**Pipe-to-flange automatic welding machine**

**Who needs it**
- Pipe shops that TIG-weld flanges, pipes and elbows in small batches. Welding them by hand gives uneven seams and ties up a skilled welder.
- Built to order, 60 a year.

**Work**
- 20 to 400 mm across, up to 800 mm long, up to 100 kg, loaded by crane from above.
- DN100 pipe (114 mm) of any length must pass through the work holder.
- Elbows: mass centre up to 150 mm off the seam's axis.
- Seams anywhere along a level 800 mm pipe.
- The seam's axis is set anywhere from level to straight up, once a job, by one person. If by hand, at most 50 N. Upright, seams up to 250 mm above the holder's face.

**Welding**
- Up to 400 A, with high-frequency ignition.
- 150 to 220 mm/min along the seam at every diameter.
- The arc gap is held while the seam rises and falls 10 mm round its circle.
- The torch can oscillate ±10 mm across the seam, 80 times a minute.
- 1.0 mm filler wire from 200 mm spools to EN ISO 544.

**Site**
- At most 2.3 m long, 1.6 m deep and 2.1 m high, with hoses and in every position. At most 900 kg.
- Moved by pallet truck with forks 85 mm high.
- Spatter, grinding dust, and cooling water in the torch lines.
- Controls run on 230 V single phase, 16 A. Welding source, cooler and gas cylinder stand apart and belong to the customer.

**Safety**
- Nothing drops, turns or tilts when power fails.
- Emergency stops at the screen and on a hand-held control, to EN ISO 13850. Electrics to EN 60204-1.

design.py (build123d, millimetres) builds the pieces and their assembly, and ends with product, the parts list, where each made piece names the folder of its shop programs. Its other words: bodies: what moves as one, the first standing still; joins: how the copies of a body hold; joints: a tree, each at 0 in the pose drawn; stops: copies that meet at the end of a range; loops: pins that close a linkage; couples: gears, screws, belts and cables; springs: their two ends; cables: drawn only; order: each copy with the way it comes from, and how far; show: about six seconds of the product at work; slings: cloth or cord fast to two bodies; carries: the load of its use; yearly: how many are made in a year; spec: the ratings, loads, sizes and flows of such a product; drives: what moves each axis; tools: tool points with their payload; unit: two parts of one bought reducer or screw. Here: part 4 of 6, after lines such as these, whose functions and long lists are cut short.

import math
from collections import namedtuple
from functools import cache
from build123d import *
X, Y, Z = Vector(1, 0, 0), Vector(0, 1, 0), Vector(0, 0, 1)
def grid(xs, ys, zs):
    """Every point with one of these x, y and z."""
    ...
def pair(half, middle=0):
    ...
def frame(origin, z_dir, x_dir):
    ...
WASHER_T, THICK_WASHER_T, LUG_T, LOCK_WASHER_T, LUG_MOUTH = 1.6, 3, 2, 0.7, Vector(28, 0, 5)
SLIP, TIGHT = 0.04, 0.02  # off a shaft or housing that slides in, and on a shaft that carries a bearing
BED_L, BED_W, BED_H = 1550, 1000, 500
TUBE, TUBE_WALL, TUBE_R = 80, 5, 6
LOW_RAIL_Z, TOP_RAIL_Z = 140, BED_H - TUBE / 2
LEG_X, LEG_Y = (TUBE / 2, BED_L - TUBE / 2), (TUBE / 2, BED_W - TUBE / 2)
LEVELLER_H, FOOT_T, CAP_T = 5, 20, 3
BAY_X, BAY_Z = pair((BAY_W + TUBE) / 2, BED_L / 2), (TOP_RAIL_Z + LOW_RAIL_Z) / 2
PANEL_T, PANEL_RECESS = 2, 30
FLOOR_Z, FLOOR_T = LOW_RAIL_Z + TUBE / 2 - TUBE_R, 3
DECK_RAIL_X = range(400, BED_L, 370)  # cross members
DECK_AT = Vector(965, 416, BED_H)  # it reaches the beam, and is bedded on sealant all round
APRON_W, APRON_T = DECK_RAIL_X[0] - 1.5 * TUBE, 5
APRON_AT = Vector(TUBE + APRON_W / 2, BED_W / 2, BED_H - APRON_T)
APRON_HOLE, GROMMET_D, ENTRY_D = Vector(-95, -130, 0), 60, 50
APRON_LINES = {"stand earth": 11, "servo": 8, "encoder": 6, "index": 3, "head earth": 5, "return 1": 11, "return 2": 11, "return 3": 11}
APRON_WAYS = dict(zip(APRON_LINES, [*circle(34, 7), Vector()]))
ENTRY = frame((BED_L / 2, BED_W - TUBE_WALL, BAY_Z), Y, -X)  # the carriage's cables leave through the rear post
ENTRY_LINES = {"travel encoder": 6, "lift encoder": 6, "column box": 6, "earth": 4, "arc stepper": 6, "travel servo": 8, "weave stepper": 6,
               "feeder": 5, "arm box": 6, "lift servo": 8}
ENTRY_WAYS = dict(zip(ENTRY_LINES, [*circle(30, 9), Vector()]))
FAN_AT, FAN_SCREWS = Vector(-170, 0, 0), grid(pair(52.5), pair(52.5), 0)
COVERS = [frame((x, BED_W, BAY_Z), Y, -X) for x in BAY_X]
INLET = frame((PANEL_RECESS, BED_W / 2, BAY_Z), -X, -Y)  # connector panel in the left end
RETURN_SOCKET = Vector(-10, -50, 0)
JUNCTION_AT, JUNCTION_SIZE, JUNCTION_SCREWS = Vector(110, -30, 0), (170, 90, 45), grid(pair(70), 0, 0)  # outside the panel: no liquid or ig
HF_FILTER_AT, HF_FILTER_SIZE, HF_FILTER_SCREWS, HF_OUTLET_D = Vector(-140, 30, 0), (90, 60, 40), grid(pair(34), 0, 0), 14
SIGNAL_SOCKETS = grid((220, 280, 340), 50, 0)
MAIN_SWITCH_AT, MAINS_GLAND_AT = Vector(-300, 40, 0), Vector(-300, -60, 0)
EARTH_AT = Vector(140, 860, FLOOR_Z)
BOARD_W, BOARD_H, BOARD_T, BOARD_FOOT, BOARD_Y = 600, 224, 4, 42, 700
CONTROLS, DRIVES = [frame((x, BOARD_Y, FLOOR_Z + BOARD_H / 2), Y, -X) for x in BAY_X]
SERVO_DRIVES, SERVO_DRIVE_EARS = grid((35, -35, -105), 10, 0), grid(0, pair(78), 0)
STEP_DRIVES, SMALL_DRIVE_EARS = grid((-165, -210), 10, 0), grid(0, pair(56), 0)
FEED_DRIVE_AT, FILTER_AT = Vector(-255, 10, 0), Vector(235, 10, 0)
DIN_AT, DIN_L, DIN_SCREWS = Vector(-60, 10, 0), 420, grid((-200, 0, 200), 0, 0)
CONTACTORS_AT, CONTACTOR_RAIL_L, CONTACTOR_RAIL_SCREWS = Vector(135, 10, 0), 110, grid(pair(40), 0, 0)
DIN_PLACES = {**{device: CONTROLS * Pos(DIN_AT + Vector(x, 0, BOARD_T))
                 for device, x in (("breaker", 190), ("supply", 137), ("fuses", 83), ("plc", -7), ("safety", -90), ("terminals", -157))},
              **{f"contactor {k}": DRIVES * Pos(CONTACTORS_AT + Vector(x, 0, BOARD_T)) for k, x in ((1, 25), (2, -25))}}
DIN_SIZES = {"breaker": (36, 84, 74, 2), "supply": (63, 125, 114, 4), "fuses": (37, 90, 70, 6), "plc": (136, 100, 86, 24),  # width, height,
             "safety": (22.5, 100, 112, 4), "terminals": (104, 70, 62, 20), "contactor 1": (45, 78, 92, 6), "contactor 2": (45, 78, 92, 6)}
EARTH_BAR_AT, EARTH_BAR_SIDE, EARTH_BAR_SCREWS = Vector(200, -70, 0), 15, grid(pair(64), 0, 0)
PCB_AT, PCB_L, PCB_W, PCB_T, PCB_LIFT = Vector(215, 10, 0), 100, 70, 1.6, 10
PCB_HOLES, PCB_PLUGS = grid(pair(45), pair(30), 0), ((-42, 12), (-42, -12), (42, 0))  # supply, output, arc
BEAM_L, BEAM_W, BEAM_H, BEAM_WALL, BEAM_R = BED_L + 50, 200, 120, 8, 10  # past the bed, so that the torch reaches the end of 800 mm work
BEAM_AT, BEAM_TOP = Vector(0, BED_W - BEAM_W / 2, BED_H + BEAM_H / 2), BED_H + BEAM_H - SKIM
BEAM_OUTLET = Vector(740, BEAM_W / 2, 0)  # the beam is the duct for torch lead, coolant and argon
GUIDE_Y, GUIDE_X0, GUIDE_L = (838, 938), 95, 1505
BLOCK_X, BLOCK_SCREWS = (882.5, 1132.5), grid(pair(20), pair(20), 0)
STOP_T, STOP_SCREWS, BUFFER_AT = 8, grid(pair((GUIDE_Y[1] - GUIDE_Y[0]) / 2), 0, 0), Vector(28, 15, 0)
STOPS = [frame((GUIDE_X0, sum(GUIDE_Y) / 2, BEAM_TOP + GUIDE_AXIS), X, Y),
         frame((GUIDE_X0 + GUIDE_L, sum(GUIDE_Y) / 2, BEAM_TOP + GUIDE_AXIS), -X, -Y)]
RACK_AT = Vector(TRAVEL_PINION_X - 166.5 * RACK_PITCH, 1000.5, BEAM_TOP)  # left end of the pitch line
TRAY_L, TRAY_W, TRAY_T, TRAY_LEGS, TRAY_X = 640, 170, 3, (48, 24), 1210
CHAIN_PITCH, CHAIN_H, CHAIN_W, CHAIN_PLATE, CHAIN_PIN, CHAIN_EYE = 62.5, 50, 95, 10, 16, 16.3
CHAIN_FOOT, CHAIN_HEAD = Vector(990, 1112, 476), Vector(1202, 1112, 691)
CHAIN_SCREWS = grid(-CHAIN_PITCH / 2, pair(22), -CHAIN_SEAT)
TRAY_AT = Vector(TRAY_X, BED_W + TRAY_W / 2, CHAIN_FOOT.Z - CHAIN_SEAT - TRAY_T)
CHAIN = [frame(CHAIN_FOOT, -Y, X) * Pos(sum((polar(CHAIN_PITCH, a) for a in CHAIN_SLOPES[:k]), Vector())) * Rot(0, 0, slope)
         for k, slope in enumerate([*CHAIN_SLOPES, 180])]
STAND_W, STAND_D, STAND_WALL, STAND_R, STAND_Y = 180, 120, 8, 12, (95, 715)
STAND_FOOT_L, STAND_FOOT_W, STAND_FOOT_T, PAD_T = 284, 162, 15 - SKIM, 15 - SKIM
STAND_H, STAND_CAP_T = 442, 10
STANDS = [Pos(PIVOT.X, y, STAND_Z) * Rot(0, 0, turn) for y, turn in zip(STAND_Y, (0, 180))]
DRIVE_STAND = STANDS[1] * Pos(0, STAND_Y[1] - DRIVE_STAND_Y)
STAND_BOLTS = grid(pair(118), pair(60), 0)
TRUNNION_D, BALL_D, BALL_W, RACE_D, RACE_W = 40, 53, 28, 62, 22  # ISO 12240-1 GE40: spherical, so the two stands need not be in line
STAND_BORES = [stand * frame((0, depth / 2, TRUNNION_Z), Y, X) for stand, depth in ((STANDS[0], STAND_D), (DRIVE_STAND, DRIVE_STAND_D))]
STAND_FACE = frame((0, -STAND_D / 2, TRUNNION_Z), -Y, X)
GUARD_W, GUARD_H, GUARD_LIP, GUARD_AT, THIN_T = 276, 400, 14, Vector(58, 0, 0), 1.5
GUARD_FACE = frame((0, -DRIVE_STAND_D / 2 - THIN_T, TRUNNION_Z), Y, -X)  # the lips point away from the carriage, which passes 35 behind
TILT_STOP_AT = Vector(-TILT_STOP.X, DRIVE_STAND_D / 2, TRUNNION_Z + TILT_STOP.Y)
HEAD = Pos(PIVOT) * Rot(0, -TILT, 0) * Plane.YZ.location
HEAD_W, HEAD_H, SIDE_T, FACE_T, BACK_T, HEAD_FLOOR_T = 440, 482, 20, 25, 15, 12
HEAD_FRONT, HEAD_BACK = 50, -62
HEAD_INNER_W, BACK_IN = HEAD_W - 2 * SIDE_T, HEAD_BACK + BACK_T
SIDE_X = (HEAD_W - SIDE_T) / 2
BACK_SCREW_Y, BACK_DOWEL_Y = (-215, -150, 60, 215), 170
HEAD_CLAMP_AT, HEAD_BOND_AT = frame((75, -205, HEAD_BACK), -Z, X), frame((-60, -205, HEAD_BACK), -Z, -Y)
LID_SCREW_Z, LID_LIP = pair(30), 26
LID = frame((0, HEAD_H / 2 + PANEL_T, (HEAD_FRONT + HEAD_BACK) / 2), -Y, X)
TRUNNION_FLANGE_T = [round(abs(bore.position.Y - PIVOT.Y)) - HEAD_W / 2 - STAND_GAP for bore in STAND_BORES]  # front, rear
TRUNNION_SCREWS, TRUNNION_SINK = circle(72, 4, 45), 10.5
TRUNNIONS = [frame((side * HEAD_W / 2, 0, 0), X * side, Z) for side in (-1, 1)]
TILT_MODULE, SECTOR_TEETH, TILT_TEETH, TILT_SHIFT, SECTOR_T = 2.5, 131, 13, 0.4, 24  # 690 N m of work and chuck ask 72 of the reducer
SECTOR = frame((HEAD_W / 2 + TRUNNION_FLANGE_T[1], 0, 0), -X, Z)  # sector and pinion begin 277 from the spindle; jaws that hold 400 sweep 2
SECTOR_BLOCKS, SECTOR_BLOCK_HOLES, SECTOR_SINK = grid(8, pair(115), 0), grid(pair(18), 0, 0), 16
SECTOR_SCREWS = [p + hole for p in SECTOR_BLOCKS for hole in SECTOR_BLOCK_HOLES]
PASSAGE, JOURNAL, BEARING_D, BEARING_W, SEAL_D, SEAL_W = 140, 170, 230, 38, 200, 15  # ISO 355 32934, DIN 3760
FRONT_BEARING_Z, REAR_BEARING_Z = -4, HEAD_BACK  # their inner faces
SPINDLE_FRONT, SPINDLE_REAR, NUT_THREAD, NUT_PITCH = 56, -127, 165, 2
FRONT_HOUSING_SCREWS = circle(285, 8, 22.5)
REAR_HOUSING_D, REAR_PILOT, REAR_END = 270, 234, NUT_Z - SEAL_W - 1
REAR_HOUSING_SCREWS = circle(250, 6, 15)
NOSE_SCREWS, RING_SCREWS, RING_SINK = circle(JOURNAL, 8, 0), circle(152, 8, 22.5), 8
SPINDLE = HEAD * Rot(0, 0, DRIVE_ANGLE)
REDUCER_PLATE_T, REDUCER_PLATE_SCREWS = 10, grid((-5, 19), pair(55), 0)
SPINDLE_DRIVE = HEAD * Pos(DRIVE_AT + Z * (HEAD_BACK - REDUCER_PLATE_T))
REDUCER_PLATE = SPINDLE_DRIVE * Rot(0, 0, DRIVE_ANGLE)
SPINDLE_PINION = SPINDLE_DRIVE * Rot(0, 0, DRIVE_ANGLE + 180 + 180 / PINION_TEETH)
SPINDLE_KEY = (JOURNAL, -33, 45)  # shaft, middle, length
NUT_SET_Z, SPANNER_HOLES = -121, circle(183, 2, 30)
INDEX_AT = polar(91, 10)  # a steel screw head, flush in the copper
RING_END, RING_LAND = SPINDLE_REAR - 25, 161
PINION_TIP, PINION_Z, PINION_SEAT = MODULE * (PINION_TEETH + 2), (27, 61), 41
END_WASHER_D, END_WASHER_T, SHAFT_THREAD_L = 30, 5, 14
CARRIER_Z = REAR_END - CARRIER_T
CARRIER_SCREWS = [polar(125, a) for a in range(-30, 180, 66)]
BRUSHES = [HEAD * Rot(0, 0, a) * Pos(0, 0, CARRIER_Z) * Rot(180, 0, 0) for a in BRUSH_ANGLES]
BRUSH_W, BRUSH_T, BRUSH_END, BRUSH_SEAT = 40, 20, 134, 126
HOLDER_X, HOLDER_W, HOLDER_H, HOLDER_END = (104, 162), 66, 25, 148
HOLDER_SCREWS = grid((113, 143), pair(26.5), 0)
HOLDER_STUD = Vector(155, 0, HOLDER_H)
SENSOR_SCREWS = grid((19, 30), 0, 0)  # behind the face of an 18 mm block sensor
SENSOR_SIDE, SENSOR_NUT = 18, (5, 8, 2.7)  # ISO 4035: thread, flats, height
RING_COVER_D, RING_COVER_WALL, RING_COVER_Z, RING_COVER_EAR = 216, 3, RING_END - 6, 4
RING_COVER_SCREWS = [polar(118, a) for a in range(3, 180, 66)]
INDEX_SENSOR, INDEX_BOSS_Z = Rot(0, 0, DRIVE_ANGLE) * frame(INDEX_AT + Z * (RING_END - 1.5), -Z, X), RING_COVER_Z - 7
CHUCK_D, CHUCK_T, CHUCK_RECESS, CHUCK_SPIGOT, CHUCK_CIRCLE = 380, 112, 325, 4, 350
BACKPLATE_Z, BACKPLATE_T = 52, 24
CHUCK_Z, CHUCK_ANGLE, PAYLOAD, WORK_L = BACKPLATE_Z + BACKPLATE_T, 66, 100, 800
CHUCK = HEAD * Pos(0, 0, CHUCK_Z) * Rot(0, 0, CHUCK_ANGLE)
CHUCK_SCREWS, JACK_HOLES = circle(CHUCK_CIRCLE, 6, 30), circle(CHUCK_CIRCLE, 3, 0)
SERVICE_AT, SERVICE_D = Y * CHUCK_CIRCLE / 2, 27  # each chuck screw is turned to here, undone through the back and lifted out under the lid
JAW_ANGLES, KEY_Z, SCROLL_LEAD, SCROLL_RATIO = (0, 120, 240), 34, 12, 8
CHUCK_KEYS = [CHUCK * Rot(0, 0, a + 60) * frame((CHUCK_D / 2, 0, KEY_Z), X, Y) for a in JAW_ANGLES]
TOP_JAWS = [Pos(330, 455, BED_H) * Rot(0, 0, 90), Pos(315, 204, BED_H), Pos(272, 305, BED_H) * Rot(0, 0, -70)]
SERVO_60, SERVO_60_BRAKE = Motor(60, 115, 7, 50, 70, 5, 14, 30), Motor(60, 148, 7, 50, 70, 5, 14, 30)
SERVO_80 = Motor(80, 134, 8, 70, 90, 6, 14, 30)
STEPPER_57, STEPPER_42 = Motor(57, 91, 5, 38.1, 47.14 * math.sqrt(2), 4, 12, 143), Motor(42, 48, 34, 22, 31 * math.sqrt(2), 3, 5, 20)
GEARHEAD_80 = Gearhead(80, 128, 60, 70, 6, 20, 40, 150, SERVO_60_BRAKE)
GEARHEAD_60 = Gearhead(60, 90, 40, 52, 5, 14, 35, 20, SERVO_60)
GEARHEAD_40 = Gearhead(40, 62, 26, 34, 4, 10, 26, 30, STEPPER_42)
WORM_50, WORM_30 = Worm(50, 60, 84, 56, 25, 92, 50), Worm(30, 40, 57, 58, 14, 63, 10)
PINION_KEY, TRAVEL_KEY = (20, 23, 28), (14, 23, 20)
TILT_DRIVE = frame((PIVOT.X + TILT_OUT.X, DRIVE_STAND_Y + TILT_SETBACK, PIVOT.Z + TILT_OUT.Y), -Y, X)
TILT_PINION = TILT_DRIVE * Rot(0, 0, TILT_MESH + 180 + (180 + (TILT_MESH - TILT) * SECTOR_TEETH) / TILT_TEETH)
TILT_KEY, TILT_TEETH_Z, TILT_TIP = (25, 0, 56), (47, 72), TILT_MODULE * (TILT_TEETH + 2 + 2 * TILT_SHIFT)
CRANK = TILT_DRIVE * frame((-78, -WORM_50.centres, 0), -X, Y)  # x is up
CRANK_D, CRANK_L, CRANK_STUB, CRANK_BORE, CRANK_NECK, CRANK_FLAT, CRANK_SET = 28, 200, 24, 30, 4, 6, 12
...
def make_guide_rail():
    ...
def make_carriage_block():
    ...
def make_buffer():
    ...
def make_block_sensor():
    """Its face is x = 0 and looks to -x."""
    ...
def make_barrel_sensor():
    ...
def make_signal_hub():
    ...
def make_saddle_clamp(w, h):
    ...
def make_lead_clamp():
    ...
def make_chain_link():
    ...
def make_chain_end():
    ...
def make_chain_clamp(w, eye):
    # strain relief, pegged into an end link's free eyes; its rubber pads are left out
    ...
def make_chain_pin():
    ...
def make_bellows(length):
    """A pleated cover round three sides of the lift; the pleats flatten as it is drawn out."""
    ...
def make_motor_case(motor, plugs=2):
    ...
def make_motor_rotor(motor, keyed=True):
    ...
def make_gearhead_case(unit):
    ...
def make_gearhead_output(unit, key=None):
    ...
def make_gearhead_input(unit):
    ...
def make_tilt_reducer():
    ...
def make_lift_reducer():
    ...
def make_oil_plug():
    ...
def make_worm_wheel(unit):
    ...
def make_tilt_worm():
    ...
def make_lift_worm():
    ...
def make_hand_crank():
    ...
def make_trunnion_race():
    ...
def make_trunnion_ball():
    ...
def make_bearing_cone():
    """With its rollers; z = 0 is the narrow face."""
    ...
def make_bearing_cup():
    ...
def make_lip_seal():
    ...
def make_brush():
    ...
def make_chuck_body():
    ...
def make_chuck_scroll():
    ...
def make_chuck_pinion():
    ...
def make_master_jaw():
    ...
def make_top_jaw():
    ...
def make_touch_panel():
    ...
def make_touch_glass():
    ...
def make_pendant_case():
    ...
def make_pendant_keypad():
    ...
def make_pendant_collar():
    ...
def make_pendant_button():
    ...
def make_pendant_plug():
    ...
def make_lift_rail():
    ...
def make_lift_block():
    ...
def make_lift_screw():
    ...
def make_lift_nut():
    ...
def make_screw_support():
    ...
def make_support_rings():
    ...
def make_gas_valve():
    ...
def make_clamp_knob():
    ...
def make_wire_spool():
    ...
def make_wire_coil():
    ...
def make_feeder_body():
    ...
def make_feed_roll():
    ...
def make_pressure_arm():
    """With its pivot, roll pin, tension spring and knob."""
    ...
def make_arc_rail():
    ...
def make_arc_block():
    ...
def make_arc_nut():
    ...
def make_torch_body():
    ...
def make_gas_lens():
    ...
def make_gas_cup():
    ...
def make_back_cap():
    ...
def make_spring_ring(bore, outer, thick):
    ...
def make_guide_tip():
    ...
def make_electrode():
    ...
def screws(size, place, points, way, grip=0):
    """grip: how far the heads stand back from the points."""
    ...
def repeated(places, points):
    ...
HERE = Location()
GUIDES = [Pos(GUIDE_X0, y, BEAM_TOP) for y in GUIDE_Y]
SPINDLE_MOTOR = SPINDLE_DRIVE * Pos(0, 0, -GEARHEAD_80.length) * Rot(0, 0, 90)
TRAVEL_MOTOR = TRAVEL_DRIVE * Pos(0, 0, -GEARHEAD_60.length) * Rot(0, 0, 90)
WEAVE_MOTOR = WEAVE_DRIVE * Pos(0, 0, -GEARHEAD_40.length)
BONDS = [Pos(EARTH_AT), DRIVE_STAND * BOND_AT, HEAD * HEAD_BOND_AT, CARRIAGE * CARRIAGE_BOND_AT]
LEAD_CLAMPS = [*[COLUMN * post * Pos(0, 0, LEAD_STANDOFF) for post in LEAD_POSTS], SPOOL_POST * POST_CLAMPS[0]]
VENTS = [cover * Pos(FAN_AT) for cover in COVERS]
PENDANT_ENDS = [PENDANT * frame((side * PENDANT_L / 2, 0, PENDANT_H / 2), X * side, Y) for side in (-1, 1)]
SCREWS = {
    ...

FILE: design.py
    "Screen top screw": screws("ISO7380 M3x6", SCREEN, grid(SCREEN_BACK_SCREW_X, SCREEN_H / 2, SCREEN_BACK_SCREW_Z), -Y),
    "Screen bottom screw": screws("ISO7380 M3x6", SCREEN, grid(SCREEN_BACK_SCREW_X, -SCREEN_H / 2, SCREEN_BACK_SCREW_Z), Y),
    "Front housing screw": screws("ISO4762 M8x25", HEAD, FRONT_HOUSING_SCREWS, Z, FACE_T - HEAD_FRONT),
    "Rear housing screw": screws("ISO4762 M8x55", HEAD, REAR_HOUSING_SCREWS, Z, -REAR_END - 12),
    "Head back screw": screws("ISO4762 M8x20", HEAD, grid(pair(SIDE_X), BACK_SCREW_Y, HEAD_BACK + 8.5), Z),
    "Cable clamp screw": screws("ISO4762 M5x10", HEAD * HEAD_CLAMP_AT, CLAMP_SCREWS, -Z, CLAMP_T),
    "Lid screw": screws("ISO7380 M5x10", HEAD, grid(pair(SIDE_X), HEAD_H / 2, LID_SCREW_Z), -Y, PANEL_T),
    "Front trunnion screw": screws("ISO4762 M10x25", HEAD * TRUNNIONS[0], TRUNNION_SCREWS, -Z, TRUNNION_FLANGE_T[0] - TRUNNION_SINK),
    "Rear trunnion screw": screws("ISO4762 M10x90", HEAD * TRUNNIONS[1], TRUNNION_SCREWS, -Z, TRUNNION_FLANGE_T[1] - TRUNNION_SINK),
    "Sector screw": screws("ISO4762 M12x80", HEAD * SECTOR, SECTOR_SCREWS, Z, -SECTOR_SINK),
    "Spindle reducer screw": screws("ISO4762 M6x12", SPINDLE_DRIVE, flange_holes(GEARHEAD_80), -Z, REDUCER_PLATE_T - 6.5),
    "Reducer plate screw": screws("ISO4762 M8x20", REDUCER_PLATE, REDUCER_PLATE_SCREWS, Z),
    "Spindle servo screw": screws("ISO4762 M5x16", SPINDLE_MOTOR, flange_holes(SERVO_60), Z, SERVO_60.flange),
    "Carrier screw": screws("ISO4762 M6x20", HEAD, CARRIER_SCREWS, Z, WASHER_T - CARRIER_Z),
    "Holder screw": screws("ISO4762 M5x35", HEAD, repeated([HEAD.inverse() * b for b in BRUSHES], HOLDER_SCREWS), Z, HOLDER_H),
    "Lug screw": screws("ISO4762 M6x12", HEAD, repeated([HEAD.inverse() * b for b in BRUSHES], [HOLDER_STUD]), Z, LUG_T),
    "Ring cover screw": screws("ISO7380 M4x12", HEAD, RING_COVER_SCREWS, Z, RING_COVER_EAR - CARRIER_Z),
    "Nose screw": screws("ISO4762 M10x25", SPINDLE, NOSE_SCREWS, -Z, CHUCK_Z + CHUCK_SPIGOT - 10),
    "Chuck screw": screws("ISO4762 M16x30", CHUCK, CHUCK_SCREWS, Z, BACKPLATE_T - 16.5),
    "Locknut set screw": screws("ISO4026 M6x16", SPINDLE, [Vector(0, NUT_THREAD / 2, NUT_SET_Z)], -Y, 16),
    "Ring screw": screws("ISO4762 M5x25", SPINDLE, RING_SCREWS, Z, -RING_END - RING_SINK),
    "Index screw": screws("ISO10642 M6x12", SPINDLE, [INDEX_AT], Z, -RING_END),
    "Pinion screw": screws("ISO10642 M6x16", SPINDLE_DRIVE, [Z * PINION_SEAT], -Z, END_WASHER_T),
    "Carriage screw": screws("ISO4762 M6x20", CARRIAGE, CARRIAGE_SCREWS, -Z, -6),
    "Drive plate screw": screws("ISO4762 M8x25", CARRIAGE * Pos(TRAVEL_AT), DRIVE_PLATE_SCREWS, -Z, CARRIAGE_T),
    "Travel reducer screw": screws("ISO4762 M5x20", TRAVEL_DRIVE, flange_holes(GEARHEAD_60), -Z, DRIVE_PLATE_T),
    "Travel servo screw": screws("ISO4762 M5x16", TRAVEL_MOTOR, flange_holes(SERVO_60), Z, SERVO_60.flange),
    "Travel set screw": screws("ISO4026 M5x6", TRAVEL_DRIVE, [Vector(0, GEARHEAD_60.shaft / 2, TRAVEL_SET_Z)], -Y, 6),
    "Travel sensor screw": screws("ISO4762 M3x25", CARRIAGE, repeated(TRAVEL_SENSORS, SENSOR_SCREWS), Z, SENSOR_SIDE),
    "Chain bracket screw": screws("ISO4762 M6x40", CARRIAGE, CHAIN_BRACKET_SCREWS, -Z, CARRIAGE_T),
    "Chain head screw": screws("ISO10642 M6x12", Pos(CHAIN_HEAD), CHAIN_SCREWS, -Z, 6),
    "Column bolt": screws("ISO4762 M8x25", COLUMN, COLUMN_BOLTS, -Z),
    "Lift rail screw": screws("ISO4762 M5x16", HERE, repeated(LIFT_RAILS, LIFT_RAIL_SCREWS), X, 9),
    "Support screw": screws("ISO4762 M5x20", COLUMN, SUPPORT_SCREWS, Z, -SUPPORT_Z - 6),
    "Top plate screw": screws("ISO7380 M8x25", COLUMN, TOP_SCREWS, -Z, COLUMN_H + TOP_T + WASHER_T),
    "Tail housing screw": screws("ISO4762 M6x25", COLUMN, TAIL_SCREWS, -Z, TAIL_HOUSING_T + THICK_WASHER_T),
    "Stool screw": screws("ISO4762 M6x35", COLUMN, STOOL_SCREWS, -Z, COLUMN_H + TOP_T + STOOL_H - 10),
    "Lift reducer screw": screws("ISO4762 M6x35", LIFT_DRIVE, LIFT_REDUCER_SCREWS, Z, WORM_30.width / 2 + STOOL_H - 8),
    "Lift servo screw": screws("ISO4762 M6x20", LIFT_MOTOR, flange_holes(SERVO_80), Z, SERVO_80.flange),
    "Lift sensor screw": screws("ISO4762 M3x25", COLUMN, repeated(LIFT_SENSORS, SENSOR_SCREWS), X, SENSOR_SIDE),
    "Valve screw": screws("ISO4762 M5x60", COLUMN * VALVE_AT, VALVE_SCREWS, -Z, VALVE_SPACER_T + 30),
    "Column hub screw": screws("ISO4762 M4x12", COLUMN * COLUMN_HUB_AT, HUB_SCREWS, -Z, 5),
    "Column clamp screw": screws("ISO4762 M5x10", COLUMN * COLUMN_CLAMP_AT, CLAMP_SCREWS, -Z, CLAMP_T),
    "Upper clamp screw": screws("ISO4762 M5x10", HERE, repeated(LEAD_CLAMPS[:2], CLAMP_SCREWS), -Y, CLAMP_T),
    "Post clamp screw": screws("ISO4762 M5x10", SPOOL_POST, repeated(POST_CLAMPS, CLAMP_SCREWS), -X, CLAMP_T),
    "Spool driver": screws("ISO4762 M5x8", SPOOL, [DRIVE_PIN_AT], -Z, SPOOL_Z),
    "Striker screw": screws("ISO10642 M5x16", SADDLE, repeated(STRIKERS, STRIKER_SCREWS), -X, STRIKER_T),
    "Saddle screw": screws("ISO4762 M5x40", SADDLE, SADDLE_SCREWS, X, -9),
    "Lift nut screw": screws("ISO4762 M6x20", SADDLE, LIFT_NUT_SCREWS, Z, SADDLE_H / 2 + LIFT_NUT_FLANGE),
    "Arm screw": screws("ISO4762 M8x35", ARM, ARM_SCREWS, X, ARM_T - 8.5),
    "Arm hub screw": screws("ISO4762 M4x12", ARM * ARM_HUB_AT, HUB_SCREWS, -Z, 5),
    "Post screw": screws("ISO4762 M8x20", ARM * Pos(0, POST_Y), POST_SCREWS, X, ARM_T + POST_T),
    "Axle screw": screws("ISO4762 M8x20", SPOOL, [Vector()], Z, POST_T),
    "Insulator screw": screws("ISO4762 M6x20", FEEDER_PLATE, FEEDER_PLATE_SCREWS, -Z, FEEDER_PLATE_T + WASHER_T),
    "Feeder screw": screws("ISO4762 M5x16", FEEDER, FEEDER_SCREWS, -Z, 5 - FEEDER_RISE),
    "Cross bar screw": screws("ISO4762 M6x16", BAR, BAR_SCREWS, Y, SLIDE_Y[1] - SLIDE_BASE - 6.5),
    "Arc rail screw": screws("ISO4762 M4x12", SLIDE * ARC_RAIL, ARC_RAIL_SCREWS, -Z, 4),
    "Arc motor screw": screws("ISO4762 M4x12", ARC_MOTOR, flange_holes(STEPPER_57), Z, STEPPER_57.flange),
    "Left cover screw": screws("ISO7380 M3x6", SLIDE * SLIDE_COVERS[0], SLIDE_COVER_SCREWS, Z),
    "Right cover screw": screws("ISO7380 M3x6", SLIDE * SLIDE_COVERS[1], SLIDE_COVER_SCREWS, Z),
    "Slider screw": screws("ISO4762 M3x40", SLIDER * ARC_RAIL, ARC_BLOCK_SCREWS, -Z, ARC_BLOCK_H + SLIDER_D - 7),
    "Arc nut screw": screws("ISO4762 M4x16", SLIDER, ARC_NUT_SCREWS, Z, SLIDER_H / 2 + ARC_NUT_FLANGE),
    "Weave plate screw": screws("ISO4762 M5x16", WEAVE_DRIVE, WEAVE_PLATE_SCREWS, -Z),
    "Weave reducer screw": screws("ISO4762 M4x12", WEAVE_DRIVE, flange_holes(GEARHEAD_40), -Z, WEAVE_PLATE_T - 4),
    "Weave motor screw": screws("ISO4762 M3x40", WEAVE_MOTOR, flange_holes(STEPPER_42), Z, STEPPER_42.flange),
    "Shaft clamp screw": screws("ISO4762 M5x20", TORCH * Pos(SHAFT_CLAMP_AT), SHAFT_CLAMP_SCREWS, -Z, SHAFT_CLAMP[2]),
    "Torch clamp screw": screws("ISO4762 M5x30", TORCH, TORCH_SCREWS, Y, CLAMP_CAP),
    "Guide clamp screw": screws("ISO4762 M4x20", GUIDE * GUIDE_COLLAR, [GUIDE_PINCH], Y),
    "Guide set screw": screws("ISO4026 M4x8", GUIDE * GUIDE_COLLAR, [Vector(GUIDE_END.X + GUIDE_D / 2, 0, GUIDE_PLATE_T / 2)], -X, 8),
}


def placed(places, piece):
    return [place * piece for place in places]


def at(place, points):
    return [place * Pos(p) for p in points]


def fastened(name):
    size, place, points, way = SCREWS[name]
    return placed([place * Plane(p, z_dir=-way).location for p in points], make_screw(size))


if __name__ == "__main__":
    across, column_grommet = Rot(0, 0, 90), make_grommet(COLUMN_WALL, COLUMN_HOLE_D, 1.5)
    on_drives, on_controls = DRIVES * Pos(0, 0, BOARD_T), CONTROLS * Pos(0, 0, BOARD_T)
    bearings = [HEAD * Pos(0, 0, FRONT_BEARING_Z), HEAD * Pos(0, 0, REAR_BEARING_Z) * Rot(180, 0, 0)]
    assembly = Compound(children=[
        *placed(at(HERE, grid(LEG_X, LEG_Y, LEVELLER_H + FOOT_T)), make_leg()),  # Leg
        *placed(at(HERE, grid(LEG_X, LEG_Y, LEVELLER_H)), make_foot_plate()),  # Foot plate
        *placed(at(HERE, grid(LEG_X, LEG_Y, BED_H - CAP_T)), make_leg_cap()),  # Leg cap
        *placed(at(HERE, grid(LEG_X, LEG_Y, 0)), make_leveller()),  # Leveller
        *placed(at(HERE, grid(BED_L / 2, LEG_Y[0], (LOW_RAIL_Z, TOP_RAIL_Z))), make_front_rail()),  # Front rail
        Pos(BED_L / 2, LEG_Y[1], LOW_RAIL_Z) * make_rear_low_rail(),  # Rear low rail-1
        Pos(BED_L / 2, LEG_Y[1], TOP_RAIL_Z) * make_rear_top_rail(),  # Rear top rail-1
        *placed([p * across for p in at(HERE, grid(LEG_X, BED_W / 2, (LOW_RAIL_Z, TOP_RAIL_Z))[:3])], make_side_rail()),  # Side rail
        *placed([p * across for p in at(HERE, grid(DECK_RAIL_X, BED_W / 2, TOP_RAIL_Z))], make_deck_rail()),  # Deck rail
        Pos(BED_L / 2, LEG_Y[0], BAY_Z) * make_post(),  # Post-1
        Pos(BED_L / 2, LEG_Y[1], BAY_Z) * make_rear_post(),  # Rear post-1
        *placed([Pos(x + TUBE / 2, BED_W - BEAM_W, BED_H) for x in DECK_RAIL_X[:-1]], make_deck_ledge()),  # Deck ledge
        *placed([frame((x, PANEL_RECESS, BAY_Z), -Y, X) for x in BAY_X], make_front_panel()),  # Front panel
        frame((BED_L - PANEL_RECESS, BED_W / 2, BAY_Z), X, Y) * make_end_panel(),  # End panel-1
        INLET * make_connector_panel(),  # Connector panel-1
        Pos(BED_L / 2, BED_W / 2, FLOOR_Z) * make_bed_floor(),  # Bed floor-1
        Pos(APRON_AT) * make_apron(),  # Apron-1
        Pos(APRON_AT + APRON_HOLE) * make_cable_entry(APRON_T, GROMMET_D, APRON_LINES, APRON_WAYS),  # Apron grommet-1
        Pos(DECK_AT) * make_deck(),  # Deck-1
        *placed(COVERS, make_vent_cover()),  # Vent cover
        VENTS[1] * make_fan(),  # Fan-1
        *placed([vent * Pos(0, 0, PANEL_T) for vent in VENTS], make_air_filter()),  # Air filter
        *placed(at(VENTS[0] * Rot(180, 0, 0), FAN_SCREWS), make_nut(4, 7, 3.2)),  # Air filter nut
        ENTRY * make_cable_entry(TUBE_WALL, ENTRY_D, ENTRY_LINES, ENTRY_WAYS),  # Cable entry-1
        ENTRY * Rot(180, 0, 0) * Pos(0, 0, TUBE - 2 * TUBE_WALL) * make_grommet(TUBE_WALL, ENTRY_D),  # Post grommet-1
        frame(BEAM_AT + X * CAP_T, -X, Y) * make_grommet(CAP_T, ENTRY_D),  # Duct grommet-1
        frame(BEAM_AT + BEAM_OUTLET - Y * BEAM_WALL, Y, X) * make_grommet(BEAM_WALL, ENTRY_D),  # Beam grommet-1
        INLET * Pos(RETURN_SOCKET) * make_bulkhead(30, 42, 14, 30, 13),  # Welding socket-1
        INLET * Pos(JUNCTION_AT) * make_torch_junction(),  # Torch junction-1
        INLET * Pos(HF_FILTER_AT) * make_ignition_filter(),  # Ignition filter-1
        *placed(at(INLET, SIGNAL_SOCKETS), make_bulkhead(20, 28, 22, 14, 9)),  # Signal socket
        INLET * Pos(MAIN_SWITCH_AT) * make_main_switch(),  # Main switch-1
        INLET * Pos(MAINS_GLAND_AT) * make_gland(),  # Mains gland-1
        INLET * Pos(MAINS_GLAND_AT - Z * (PANEL_T + 5)) * make_nut(16, 20, 5),  # Mains gland nut-1
        *placed(BONDS, make_lug()),  # Earth lug
        *placed([frame((p.X, p.Y, FLOOR_Z - FLOOR_T), -Z, X) for p in [*SCREWS["Panel screw"].points, EARTH_AT]], make_weld_nut(6)),  # Floor nut
        *placed([frame(CHAIN_FOOT + p - Z * TRAY_T, -Z, X) for p in CHAIN_SCREWS], make_weld_nut(6)),  # Tray nut
        DRIVES * make_drive_panel(),  # Drive panel-1
        *placed(at(on_drives, SERVO_DRIVES), make_servo_drive()),  # Servo drive
        *placed(at(on_drives, STEP_DRIVES), make_small_drive()),  # Stepper drive
        on_drives * Pos(FEED_DRIVE_AT) * make_small_drive(),  # Feeder drive-1
        on_drives * Pos(FILTER_AT) * make_mains_filter(),  # Mains filter-1
        CONTROLS * make_control_panel(),  # Control panel-1
        on_controls * Pos(DIN_AT) * make_din_rail(DIN_L, DIN_SCREWS),  # DIN rail-1
        on_drives * Pos(CONTACTORS_AT) * make_din_rail(CONTACTOR_RAIL_L, CONTACTOR_RAIL_SCREWS),  # Contactor rail-1
        DIN_PLACES["breaker"] * make_din_module(*DIN_SIZES["breaker"]),  # Breaker-1
        DIN_PLACES["supply"] * make_din_module(*DIN_SIZES["supply"]),  # Power supply-1
        DIN_PLACES["fuses"] * make_din_module(*DIN_SIZES["fuses"]),  # Fuse block-1
        DIN_PLACES["plc"] * make_din_module(*DIN_SIZES["plc"]),  # PLC-1
        DIN_PLACES["safety"] * make_din_module(*DIN_SIZES["safety"]),  # Safety relay-1
        *placed([DIN_PLACES[f"contactor {k}"] for k in (1, 2)], make_din_module(*DIN_SIZES["contactor 1"])),  # Contactor
        DIN_PLACES["terminals"] * make_din_module(*DIN_SIZES["terminals"]),  # Terminal block-1
        on_controls * Pos(EARTH_BAR_AT) * make_earth_bar(),  # Earth bar-1
        *placed(at(on_controls * Pos(PCB_AT), PCB_HOLES), make_standoff(3, 5.5, PCB_LIFT)),  # Standoff
        CONTROLS * Pos(PCB_AT + Z * (BOARD_T + PCB_LIFT)) * make_arc_voltage_board(),  # Arc voltage board-1
        Pos(BEAM_AT) * make_beam(),  # Beam-1
        frame(BEAM_AT, X, Y) * make_duct_cap(),  # Duct cap-1
        frame(BEAM_AT + X * (BEAM_L - CAP_T), X, Y) * make_beam_cap(),  # Beam cap-1
        *placed(GUIDES, make_guide_rail()),  # Guide rail
        *placed(STOPS, make_end_stop()),  # End stop
        *placed([stop * Pos(BUFFER_AT) for stop in STOPS] + [COLUMN * stop for stop in LIFT_STOPS], make_buffer()),  # Buffer
        Pos(RACK_AT) * make_rack(),  # Rack-1
        Pos(TRAY_AT) * make_chain_tray(),  # Chain tray-1
        *placed([CHAIN[0] * Pos(-CHAIN_PITCH, 0), CHAIN[-1] * Rot(180, 0, 0)], make_chain_end()),  # Chain end
        CHAIN[0] * Pos(-CHAIN_PITCH, 0) * make_chain_clamp(CHAIN_W - 2 * CHAIN_PLATE, CHAIN_PIN),  # Chain foot cable clamp-1
        CHAIN[-1] * Pos(CHAIN_PITCH, 0) * make_chain_clamp(CHAIN_W - CHAIN_PLATE + 0.2, CHAIN_EYE),  # Chain head cable clamp-1
        *placed(CHAIN[:-1], make_chain_link()),  # Chain link
        *placed([pin * Rot(a, 0, 0) * Pos(0, 0, CHAIN_W / 2) for pin in CHAIN for a in (0, 180)], make_chain_pin()),  # Chain pin
        *placed([stand * Pos(0, 0, -PAD_T) for stand in STANDS], make_stand_pad()),  # Stand pad
        *placed(STANDS, make_stand_foot()),  # Stand foot
        STANDS[0] * make_stand_tube(),  # Stand tube-1
        DRIVE_STAND * make_drive_stand_tube(),  # Drive stand tube-1
        STANDS[0] * Pos(0, 0, STAND_H) * make_stand_cap(),  # Stand cap-1
        DRIVE_STAND * Pos(0, 0, STAND_H) * make_reducer_shelf(),  # Reducer shelf-1
        DRIVE_STAND * Pos(STEADY_AT + Z * STAND_H) * make_crank_steady(),  # Crank steady-1
        *placed(at(DRIVE_STAND * Pos(STEADY_AT + Z * (STAND_H + STEADY_SIZE[2])), STEADY_SCREWS), make_washer(6.4, 18, WASHER_T)),  # Steady washer
        *placed([s * Rot(0, 0, a) * frame((STAND_W / 2, 0, STAND_FOOT_T), -Y, X) for s in (STANDS[0], DRIVE_STAND) for a in (0, 180)], make_gusset()),  # Gusset
        *placed(STAND_BORES, make_stand_sleeve()),  # Stand sleeve
        *placed([bore * Pos(0, 0, -BALL_W / 2) for bore in STAND_BORES], make_trunnion_race()),  # Trunnion bearing outer
        *placed([bore * Pos(0, 0, -BALL_W / 2) for bore in STAND_BORES], make_trunnion_ball()),  # Trunnion bearing inner
        *placed(at(Pos(0, 0, STAND_FOOT_T), repeated(STANDS, STAND_BOLTS)), make_washer(13, 24, 2.5)),  # Stand washer
        STANDS[0] * STAND_FACE * make_stand_cover(),  # Stand cover-1

        DRIVE_STAND * GUARD_FACE * Pos(GUARD_AT) * make_spatter_guard(),  # Spatter guard-1
        DRIVE_STAND * frame(TILT_STOP_AT, Y, X) * make_tilt_stop_pin(),  # Tilt stop pin-1
        *placed([p * Pos(0, 0, LUG_T) for p in BONDS], make_washer(6.4, 11, LOCK_WASHER_T)),  # Toothed washer
        TILT_DRIVE * make_tilt_reducer(),  # Tilt reducer-1
        TILT_PINION * make_worm_wheel(WORM_50),  # Tilt worm wheel-1
        TILT_PINION * make_tilt_pinion(),  # Tilt pinion-1
        TILT_PINION * make_key(*TILT_KEY),  # Tilt key-1
        TILT_PINION * frame((0, 0, -WORM_50.hub_l / 2), -Z, X) * make_end_washer(),  # End washer-1
        CRANK * make_tilt_worm(),  # Tilt worm-1
        CRANK * make_crank_shaft(),  # Crank shaft-1
        CRANK * Pos(0, 0, CRANK_L) * make_hand_crank(),  # Hand crank-1
        ARM_ROOT * make_arm_flange(),  # Arm flange-1
        ARM_ROOT * Pos(0, 0, ARM_FLANGE_T) * make_screen_arm(),  # Screen arm-1
        COLLAR * make_screen_collar(),  # Screen collar-1
        SCREEN * make_screen_box(),  # Screen box-1
        SCREEN * Pos(0, 0, SCREEN_D) * Rot(180, 0, 0) * make_screen_back(),  # Screen back-1
        *placed([SCREEN * frame((x, side * (SCREEN_H / 2 - 2 * THIN_T), SCREEN_BACK_SCREW_Z), Y * -side, X) for x in SCREEN_BACK_SCREW_X for side in (-1, 1)], make_weld_nut(3)),  # Screen nut
        COLLAR * COLLAR_TOP * Pos(0, 0, THIN_T) * make_screen_doubler(),  # Screen doubler-1
        SCREEN * make_touch_panel(),  # Touch panel-1
        SCREEN * make_touch_glass(),  # Touch glass-1
        *placed(at(SCREEN * Pos(0, 0, THIN_T), SCREEN_STUDS), make_nut(3, 5.5, 2.4)),  # Panel nut
        SCREEN * frame(SCREEN_STOP_AT, X, Y) * make_stop_button(),  # Stop button-1
        SCREEN * frame(SCREEN_GLAND_AT, X, Y) * make_gland(),  # Screen gland-1
        SCREEN * frame(SCREEN_GLAND_AT - X * THIN_T, -X, Y) * make_nut(16, 20, 5),  # Screen gland nut-1
        PENDANT * make_pendant_case(),  # Pendant case-1
        PENDANT * Pos(0, 0, PENDANT_H) * make_pendant_keypad(),  # Pendant keypad-1
        PENDANT_ENDS[0] * make_pendant_plug(),  # Pendant plug-1
        PENDANT_ENDS[1] * make_pendant_collar(),  # Pendant collar-1
        PENDANT_ENDS[1] * make_pendant_button(),  # Pendant button-1
        *placed(TOP_JAWS, make_top_jaw()),  # Top jaw
        HEAD * Pos(0, 0, HEAD_FRONT) * make_face_plate(),  # Face plate-1
        HEAD * frame((-SIDE_X, 0, 0), -X, Z) * make_head_side(),  # Head side-1
        HEAD * frame((SIDE_X, 0, 0), -X, Z) * make_sector_side(),  # Sector side-1
        HEAD * frame((0, -HEAD_H / 2, 0), -Y, X) * make_head_floor(),  # Head floor-1
        HEAD * Pos(0, 0, HEAD_BACK) * make_head_back(),  # Head back-1
        *placed(at(HEAD, grid(pair(SIDE_X), BACK_DOWEL_Y, BACK_IN - 13)), make_dowel(8, 24)),  # Dowel
        HEAD * LID * make_head_lid(),  # Head lid-1
        HEAD * TRUNNIONS[0] * make_trunnion(),  # Trunnion-1
        HEAD * TRUNNIONS[1] * make_drive_trunnion(),  # Drive trunnion-1
        *placed(at(HEAD * SECTOR * Pos(0, 0, SECTOR_T), SECTOR_BLOCKS), make_sector_block()),  # Sector block
        HEAD * SECTOR * make_tilt_sector(),  # Tilt sector-1
        HEAD * make_front_housing(),  # Front housing-1
        HEAD * make_rear_housing(),  # Rear housing-1
        *placed(bearings, make_bearing_cup()),  # Bearing cup
        *placed(bearings, make_bearing_cone()),  # Bearing cone
        *placed([b * Pos(0, 0, BEARING_W + 1) for b in bearings], make_lip_seal()),  # Lip seal
        HEAD * Pos(0, 0, CARRIER_Z) * make_brush_carrier(),  # Brush carrier-1
        *placed(at(HEAD * Pos(0, 0, CARRIER_Z - WASHER_T), CARRIER_SCREWS), make_washer(6.4, 18, WASHER_T)),  # Carrier washer
        HEAD * HEAD_CLAMP_AT * make_saddle_clamp(14, 8),  # Cable clamp-1
        HEAD * frame(SERVICE_AT + Z * HEAD_BACK, -Z, X) * make_service_plug(),  # Service plug-1
        REDUCER_PLATE * make_reducer_plate(),  # Reducer plate-1
        *placed(BRUSHES, make_brush_holder()),  # Brush holder
        *placed(BRUSHES, make_brush()),  # Brush
        *placed([b * frame((BRUSH_SEAT, 0, BRUSH_T / 2), X, Y) for b in BRUSHES], make_brush_spring()),  # Brush spring
        *placed([b * Pos(HOLDER_STUD) for b in BRUSHES], make_lug()),  # Return lug
        HEAD * make_ring_cover(),  # Ring cover-1
        HEAD * INDEX_SENSOR * make_barrel_sensor(),  # Index sensor-1
        *placed([HEAD * INDEX_SENSOR * Pos(0, 0, INDEX_SENSOR.position.Z - z) for z in (INDEX_BOSS_Z, RING_COVER_Z + SENSOR_NUT[2])], make_nut(*SENSOR_NUT)),  # Index sensor nut
        SPINDLE_DRIVE * make_gearhead_case(GEARHEAD_80),  # Spindle reducer-1
        SPINDLE_DRIVE * across * make_gearhead_input(GEARHEAD_80),  # Spindle reducer input-1
        SPINDLE_PINION * make_gearhead_output(GEARHEAD_80, PINION_KEY),  # Spindle reducer output-1
        SPINDLE_MOTOR * make_motor_case(SERVO_60_BRAKE),  # Spindle servo-1
        SPINDLE_MOTOR * make_motor_rotor(SERVO_60_BRAKE),  # Spindle rotor-1
        SPINDLE_PINION * make_spindle_pinion(),  # Spindle pinion-1
        SPINDLE_PINION * make_key(*PINION_KEY),  # Pinion key-1
        SPINDLE_PINION * Pos(0, 0, PINION_SEAT) * make_end_washer(),  # End washer-2
        SPINDLE * make_spindle(),  # Spindle-1
        SPINDLE * make_key(*SPINDLE_KEY),  # Spindle key-1
        SPINDLE * make_spindle_gear(),  # Spindle gear-1
        SPINDLE * make_locknut(),  # Locknut-1
        SPINDLE * make_return_ring(),  # Return ring-1
        CHUCK * make_backplate(),  # Backplate-1
        CHUCK * make_chuck_body(),  # Chuck body-1
        CHUCK * make_chuck_scroll(),  # Chuck scroll-1
        *placed(CHUCK_KEYS, make_chuck_pinion()),  # Chuck pinion
        *placed([CHUCK * Rot(0, 0, a) for a in JAW_ANGLES], make_master_jaw()),  # Master jaw
        *placed(at(HERE, grid(BLOCK_X, GUIDE_Y, BEAM_TOP)), make_carriage_block()),  # Carriage block
        CARRIAGE * make_carriage_plate(),  # Carriage plate-1
        CARRIAGE * Pos(TRAVEL_AT) * make_drive_plate(),  # Drive plate-1
        CARRIAGE * Pos(0, 0, -CHAIN_DROP) * make_chain_bracket(),  # Chain bracket-1
        *placed(at(CARRIAGE * Pos(0, 0, -CHAIN_DROP), CHAIN_BRACKET_SCREWS), make_washer(6.4, 18, CHAIN_DROP)),  # Chain spacer
        *placed([CARRIAGE * s for s in TRAVEL_SENSORS], make_block_sensor()),  # Travel sensor
        TRAVEL_DRIVE * make_gearhead_case(GEARHEAD_60),  # Travel reducer-1
        TRAVEL_DRIVE * across * make_gearhead_input(GEARHEAD_60),  # Travel reducer input-1
        TRAVEL_DRIVE * make_gearhead_output(GEARHEAD_60, TRAVEL_KEY),  # Travel reducer output-1
        TRAVEL_MOTOR * make_motor_case(SERVO_60),  # Travel servo-1
        TRAVEL_MOTOR * make_motor_rotor(SERVO_60),  # Travel rotor-1
        TRAVEL_DRIVE * make_travel_pinion(),  # Travel pinion-1
        TRAVEL_DRIVE * make_key(*TRAVEL_KEY),  # Travel key-1
        COLUMN * make_column_foot(),  # Column foot-1
        COLUMN * Pos(COLUMN_X, 0) * make_column_tube(),  # Column tube-1
        COLUMN * Pos(COLUMN_X, 0, COLUMN_H) * make_column_cap(),  # Column cap-1
        *placed([COLUMN * frame((CHEEK_X, y, 0), -Y, X) for y in pair((COLUMN_D - CHEEK_T) / 2)], make_column_cheek()),  # Column cheek
        *placed(LIFT_RAILS, make_rail_strip()),  # Rail strip
        *placed(LIFT_RAILS, make_lift_rail()),  # Lift rail
        *placed([rail * Pos(SADDLE_Z - LIFT_RAIL_Z + z, 0) for rail in LIFT_RAILS for z in LIFT_BLOCK_Z], make_lift_block()),  # Lift block
        *placed([COLUMN * s for s in LIFT_SENSORS], make_block_sensor()),  # Lift sensor
        *placed([COLUMN * frame(p - way * COLUMN_WALL, way, Z) for p, way in zip([*LIFT_SENSOR_HOLES, COLUMN_PORT], (-X, -X, Y))], column_grommet),  # Column grommet
        COLUMN * make_tail_housing(),  # Tail housing-1
        *placed(at(COLUMN * Pos(0, 0, TAIL_HOUSING_T), TAIL_SCREWS), make_washer(6.4, 17, THICK_WASHER_T)),  # Tail washer
        COLUMN * Pos(0, 0, TAIL_Z[0]) * make_washer(20.5, TAIL_BEARING_D, TAIL_BEARING_W),  # Tail bearing outer-1
        COLUMN * Pos(0, 0, TAIL_Z[0]) * make_washer(15, 20.4, TAIL_BEARING_W),  # Tail bearing inner-1
        COLUMN * Pos(0, 0, CIRCLIP_Z) * make_spring_ring(*CIRCLIP),  # Tail circlip-1
        COLUMN * Pos(0, 0, COLUMN_H) * make_top_plate(),  # Top plate-1
        *placed(at(COLUMN * Pos(0, 0, COLUMN_H + TOP_T), TOP_SCREWS), make_washer(8.4, 16, WASHER_T)),  # Top washer
        COLUMN * Pos(0, 0, SUPPORT_Z) * make_screw_support(),  # Screw support-1
        COLUMN * Pos(0, 0, SUPPORT_Z) * make_support_rings(),  # Support rings-1
        COLUMN * Pos(0, 0, SUPPORT_Z + SUPPORT_L) * make_nut(15, 22, 8),  # Support nut-1
        COLUMN * make_lift_screw(),  # Lift ball screw-1
        COLUMN * make_key(*LIFT_KEY),  # Lift key-1
        COLUMN * Pos(0, 0, COLUMN_H + TOP_T) * make_reducer_stool(),  # Reducer stool-1
        LIFT_DRIVE * make_lift_reducer(),  # Lift reducer-1
        LIFT_DRIVE * OIL_PLUG * make_oil_plug(),  # Oil plug-1
        LIFT_DRIVE * make_worm_wheel(WORM_30),  # Lift worm wheel-1
        LIFT_MOTOR * make_lift_worm(),  # Lift worm-1
        LIFT_MOTOR * make_motor_case(SERVO_80),  # Lift servo-1
        LIFT_MOTOR * make_motor_rotor(SERVO_80),  # Lift rotor-1
        COLUMN * make_bellows(SADDLE_Z - SADDLE_H / 2),  # Lower bellows-1
        SADDLE * Pos(0, 0, SADDLE_H / 2) * make_bellows(COLUMN_H - SADDLE_Z - SADDLE_H / 2),  # Upper bellows-1
        COLUMN * VALVE_AT * make_valve_spacer(),  # Valve spacer-1
        COLUMN * VALVE_AT * Pos(0, 0, VALVE_SPACER_T) * make_gas_valve(),  # Gas valve-1
        COLUMN * COLUMN_HUB_AT * make_signal_hub(),  # Column hub-1
        COLUMN * COLUMN_CLAMP_AT * make_saddle_clamp(38, 8),  # Column cable clamp-1
        *placed([p for post in LEAD_POSTS for p in at(COLUMN * post, CLAMP_SCREWS)], make_standoff(5, 10, LEAD_STANDOFF)),  # Lead standoff
        SPOOL_POST * POST_CLAMPS[1] * make_saddle_clamp(18, 6),  # Arm cable clamp-1
        *placed(LEAD_CLAMPS, make_lead_clamp()),  # Lead clamp
        *placed([COLUMN * stop for stop in LIFT_STOPS], make_lift_stop()),  # Lift stop
        *placed([SADDLE * striker for striker in STRIKERS], make_striker()),  # Striker
        SADDLE * make_saddle(),  # Saddle-1
        SADDLE * Pos(0, 0, -SADDLE_H / 2) * make_lift_nut(),  # Lift nut-1
        ARM * make_arm(),  # Arm-1
        ARM * ARM_HUB_AT * make_signal_hub(),  # Arm hub-1
        BAR * frame((-BAR_T / 2, KNOB_Y - BAR_Y, 0), -X, Y) * make_clamp_knob(),  # Clamp knob-1
        FEEDER_PLATE * make_feeder_insulator(),  # Feeder insulator-1
        *placed(at(FEEDER_PLATE * Pos(0, 0, FEEDER_PLATE_T), FEEDER_PLATE_SCREWS), make_washer(6.4, 18, WASHER_T)),  # Insulator washer
        FEEDER * make_feeder_body(),  # Feeder body-1
        FEEDER * make_pressure_arm(),  # Pressure arm-1
        FEEDER * Plane.YZ.location * make_feed_roll(),  # Feed roll-1
        FEEDER * frame((-5, 0, PRESSURE_ROLL_Z), X, Y) * make_washer(8.05, PRESSURE_ROLL_D, 10),  # Pressure roll-1
        SPOOL_POST * make_spool_post(),  # Spool post-1
        SPOOL * make_spool_axle(),  # Spool axle-1
        SPOOL * Pos(0, 0, BRAKE_Z) * make_washer(16.2, 34, BRAKE_T),  # Brake disc-1
        SPOOL * Pos(0, 0, HUB_FLOOR) * make_washer(17, 30, 3),  # Brake washer-1
        SPOOL * Pos(0, 0, BRAKE_SPRING_Z) * make_brake_spring(),  # Brake spring-1
        SPOOL * Pos(0, 0, BRAKE_NUT_Z) * make_brake_nut(),  # Brake nut-1
        SPOOL * make_spool_hub(),  # Spool hub-1
        SPOOL * make_hub_nut(),  # Hub nut-1
        SPOOL * Pos(0, 0, SPOOL_Z) * make_wire_spool(),  # Wire spool-1
        SPOOL * Pos(0, 0, SPOOL_Z + 4) * make_wire_coil(),  # Wire coil-1
        BAR * make_cross_bar(),  # Cross bar-1
        SLIDE * make_slide_body(),  # Slide body-1
        *placed([SLIDE * c for c in SLIDE_COVERS], make_slide_cover()),  # Slide cover
        *placed([SLIDE * s for s in ARC_SENSORS], make_barrel_sensor()),  # Arc sensor
        *placed([SLIDE * s * Pos(0, 0, SLIDE_Y[1] - s.position.Y) for s in ARC_SENSORS], make_nut(*SENSOR_NUT)),  # Arc sensor nut
        SLIDE * ARC_RAIL * make_arc_rail(),  # Arc rail-1
        SLIDER * ARC_RAIL * make_arc_block(),  # Arc block-1
        ARC_MOTOR * make_motor_case(STEPPER_57, 1),  # Arc stepper-1
        ARC_MOTOR * make_motor_rotor(STEPPER_57, False),  # Arc ball screw-1
        SLIDER * Pos(0, 0, -SLIDER_H / 2) * make_arc_nut(),  # Arc nut-1
        SLIDER * make_slider(),  # Slider-1
        SLIDER * Pos(ARC_STOP_AT) * make_dowel(ARC_STOP_D, ARC_STOP_L),  # Arc stop pin-1
        WEAVE_DRIVE * make_weave_plate(),  # Weave plate-1
        WEAVE_DRIVE * frame(WEAVE_SENSOR_AT + Z * (WEAVE_PLATE_T + WEAVE_SENSOR_PROUD), -Z, X) * make_barrel_sensor(),  # Weave sensor-1
        WEAVE_DRIVE * frame(WEAVE_SENSOR_AT, -Z, X) * make_nut(*SENSOR_NUT),  # Weave sensor nut-1
        WEAVE_DRIVE * make_gearhead_case(GEARHEAD_40),  # Weave reducer-1
        WEAVE_DRIVE * make_gearhead_input(GEARHEAD_40),  # Weave reducer input-1
        WEAVE_DRIVE * make_gearhead_output(GEARHEAD_40),  # Weave reducer output-1
        WEAVE_MOTOR * make_motor_case(STEPPER_42, 1),  # Weave stepper-1
        WEAVE_MOTOR * make_motor_rotor(STEPPER_42),  # Weave rotor-1
        TORCH * make_torch_holder(),  # Torch holder-1
        TORCH * Pos(SHAFT_CLAMP_AT) * make_shaft_clamp(),  # Shaft clamp-1
        TORCH * make_torch_cap(),  # Torch cap-1
        TORCH * make_torch_sleeve(),  # Torch sleeve-1
        TORCH * make_torch_body(),  # Torch body-1
        TORCH * make_gas_lens(),  # Gas lens-1
        TORCH * Pos(0, 0, -120) * make_washer(3.2, 6, 50),  # Collet-1
        TORCH * make_gas_cup(),  # Gas cup-1
        TORCH * make_back_cap(),  # Back cap-1
        TORCH * Pos(0, 0, -TIP) * make_electrode(),  # Electrode-1
        GUIDE * GUIDE_COLLAR * make_guide_plate(),  # Guide plate-1
        GUIDE * GUIDE_COLLAR * Pos(0, 0, GUIDE_PLATE_T + 0.1) * make_spring_ring(TORCH_D - SLIP, TORCH_D + 8, 1.75),  # Guide clip-1
        GUIDE * make_wire_guide(),  # Wire guide-1
        GUIDE * GUIDE_TIP * make_guide_tip(),  # Guide tip-1
        *fastened("Deck screw"),  # Deck screw
        *fastened("Cover screw"),  # Cover screw
        *fastened("Fan screw"),  # Fan screw
        *fastened("Air filter screw"),  # Air filter screw
        *fastened("Inlet screw"),  # Inlet screw
        *fastened("Panel screw"),  # Panel screw
        *fastened("Earth screw"),  # Earth screw
        *fastened("Drive screw"),  # Drive screw
        *fastened("DIN rail screw"),  # DIN rail screw
        *fastened("Contactor rail screw"),  # Contactor rail screw
        *fastened("Earth bar screw"),  # Earth bar screw
        *fastened("Board screw"),  # Board screw
        *fastened("Guide screw"),  # Guide screw
        *fastened("Left stop screw"),  # Left stop screw
        *fastened("Right stop screw"),  # Right stop screw
        *fastened("Rack screw"),  # Rack screw
        *fastened("Tray screw"),  # Tray screw
        *fastened("Chain foot screw"),  # Chain foot screw
        *fastened("Stand bolt"),  # Stand bolt
        *fastened("Bonding screw"),  # Bonding screw
        *fastened("Head bonding screw"),  # Head bonding screw
        *fastened("Carriage bonding screw"),  # Carriage bonding screw
        *fastened("Stand cover screw"),  # Stand cover screw
        *fastened("Guard screw"),  # Guard screw
        *fastened("Steady screw"),  # Steady screw
        *fastened("Tilt reducer screw"),  # Tilt reducer screw
        *fastened("Tilt pinion screw"),  # Tilt pinion screw
        *fastened("Crank set screw"),  # Crank set screw
        *fastened("Arm flange screw"),  # Arm flange screw
        *fastened("Collar set screw"),  # Collar set screw
        *fastened("Collar screw"),  # Collar screw
        *fastened("Screen top screw"),  # Screen top screw
        *fastened("Screen bottom screw"),  # Screen bottom screw
        *fastened("Front housing screw"),  # Front housing screw
        *fastened("Rear housing screw"),  # Rear housing screw
        *fastened("Head back screw"),  # Head back screw
        *fastened("Cable clamp screw"),  # Cable clamp screw
        *fastened("Lid screw"),  # Lid screw
        *fastened("Front trunnion screw"),  # Front trunnion screw
        *fastened("Rear trunnion screw"),  # Rear trunnion screw
        *fastened("Sector screw"),  # Sector screw
        *fastened("Spindle reducer screw"),  # Spindle reducer screw
        *fastened("Reducer plate screw"),  # Reducer plate screw
        *fastened("Spindle servo screw"),  # Spindle servo screw
        *fastened("Carrier screw"),  # Carrier screw
        *fastened("Holder screw"),  # Holder screw
        *fastened("Lug screw"),  # Lug screw
        *fastened("Ring cover screw"),  # Ring cover screw
        *fastened("Nose screw"),  # Nose screw
        *fastened("Chuck screw"),  # Chuck screw
        *fastened("Locknut set screw"),  # Locknut set screw
        *fastened("Ring screw"),  # Ring screw
        *fastened("Index screw"),  # Index screw
        *fastened("Pinion screw"),  # Pinion screw
        *fastened("Carriage screw"),  # Carriage screw
        *fastened("Drive plate screw"),  # Drive plate screw
        *fastened("Travel reducer screw"),  # Travel reducer screw
        *fastened("Travel servo screw"),  # Travel servo screw
        *fastened("Travel set screw"),  # Travel set screw
        *fastened("Travel sensor screw"),  # Travel sensor screw
        *fastened("Chain bracket screw"),  # Chain bracket screw
        *fastened("Chain head screw"),  # Chain head screw
        *fastened("Column bolt"),  # Column bolt
        *fastened("Lift rail screw"),  # Lift rail screw
        *fastened("Support screw"),  # Support screw
        *fastened("Top plate screw"),  # Top plate screw
        *fastened("Tail housing screw"),  # Tail housing screw
        *fastened("Stool screw"),  # Stool screw
        *fastened("Lift reducer screw"),  # Lift reducer screw
        *fastened("Lift servo screw"),  # Lift servo screw
        *fastened("Lift sensor screw"),  # Lift sensor screw
        *fastened("Valve screw"),  # Valve screw
        *fastened("Column hub screw"),  # Column hub screw
        *fastened("Column clamp screw"),  # Column clamp screw
        *fastened("Upper clamp screw"),  # Upper clamp screw
        *fastened("Post clamp screw"),  # Post clamp screw
        *fastened("Spool driver"),  # Spool driver
        *fastened("Striker screw"),  # Striker screw
        *fastened("Saddle screw"),  # Saddle screw
        *fastened("Lift nut screw"),  # Lift nut screw
        *fastened("Arm screw"),  # Arm screw
        *fastened("Arm hub screw"),  # Arm hub screw
        *fastened("Post screw"),  # Post screw
        *fastened("Axle screw"),  # Axle screw
        *fastened("Insulator screw"),  # Insulator screw
        *fastened("Feeder screw"),  # Feeder screw
        *fastened("Cross bar screw"),  # Cross bar screw
        *fastened("Arc rail screw"),  # Arc rail screw
        *fastened("Arc motor screw"),  # Arc motor screw
        *fastened("Left cover screw"),  # Left cover screw
        *fastened("Right cover screw"),  # Right cover screw
        *fastened("Slider screw"),  # Slider screw
        *fastened("Arc nut screw"),  # Arc nut screw
        *fastened("Weave plate screw"),  # Weave plate screw
        *fastened("Weave reducer screw"),  # Weave reducer screw
        *fastened("Weave motor screw"),  # Weave motor screw
        *fastened("Shaft clamp screw"),  # Shaft clamp screw
        *fastened("Torch clamp screw"),  # Torch clamp screw
        *fastened("Guide clamp screw"),  # Guide clamp screw
        *fastened("Guide set screw"),  # Guide set screw
    ])


# Parts list, body by body
S235, DC01, C45, CRMO = "mild steel S235", "steel DC01", "steel C45", "alloy steel 42CrMo4"
ALU, SPRING_WIRE, LAMINATE = "aluminium 6061-T6", "stainless spring steel 301", "phenolic laminate"
BLUE, CREAM, BLACK, NAVY = "#0878b8 paint", "#d2cdb9 paint", "#1c1f26 paint", "#232c40 paint"
OXIDE, ZINC, GREY = "blackened steel", "zinc steel", "light grey plastic"


def made(name, material, finish, count=1, **more):
    return name, count, {"folder": name.lower().replace(" ", "_"), "material": material, "finish": finish, **more}


def bought(name, what, finish=None, grams=None, count=1, **more):
    return name, count, {"bought": what, **({"finish": finish} if finish else {}), **({"grams": grams} if grams else {}), **more}


def screwed(*names):
    return [bought(n, SCREWS[n].size, OXIDE, count=len(SCREWS[n].points)) for n in names]
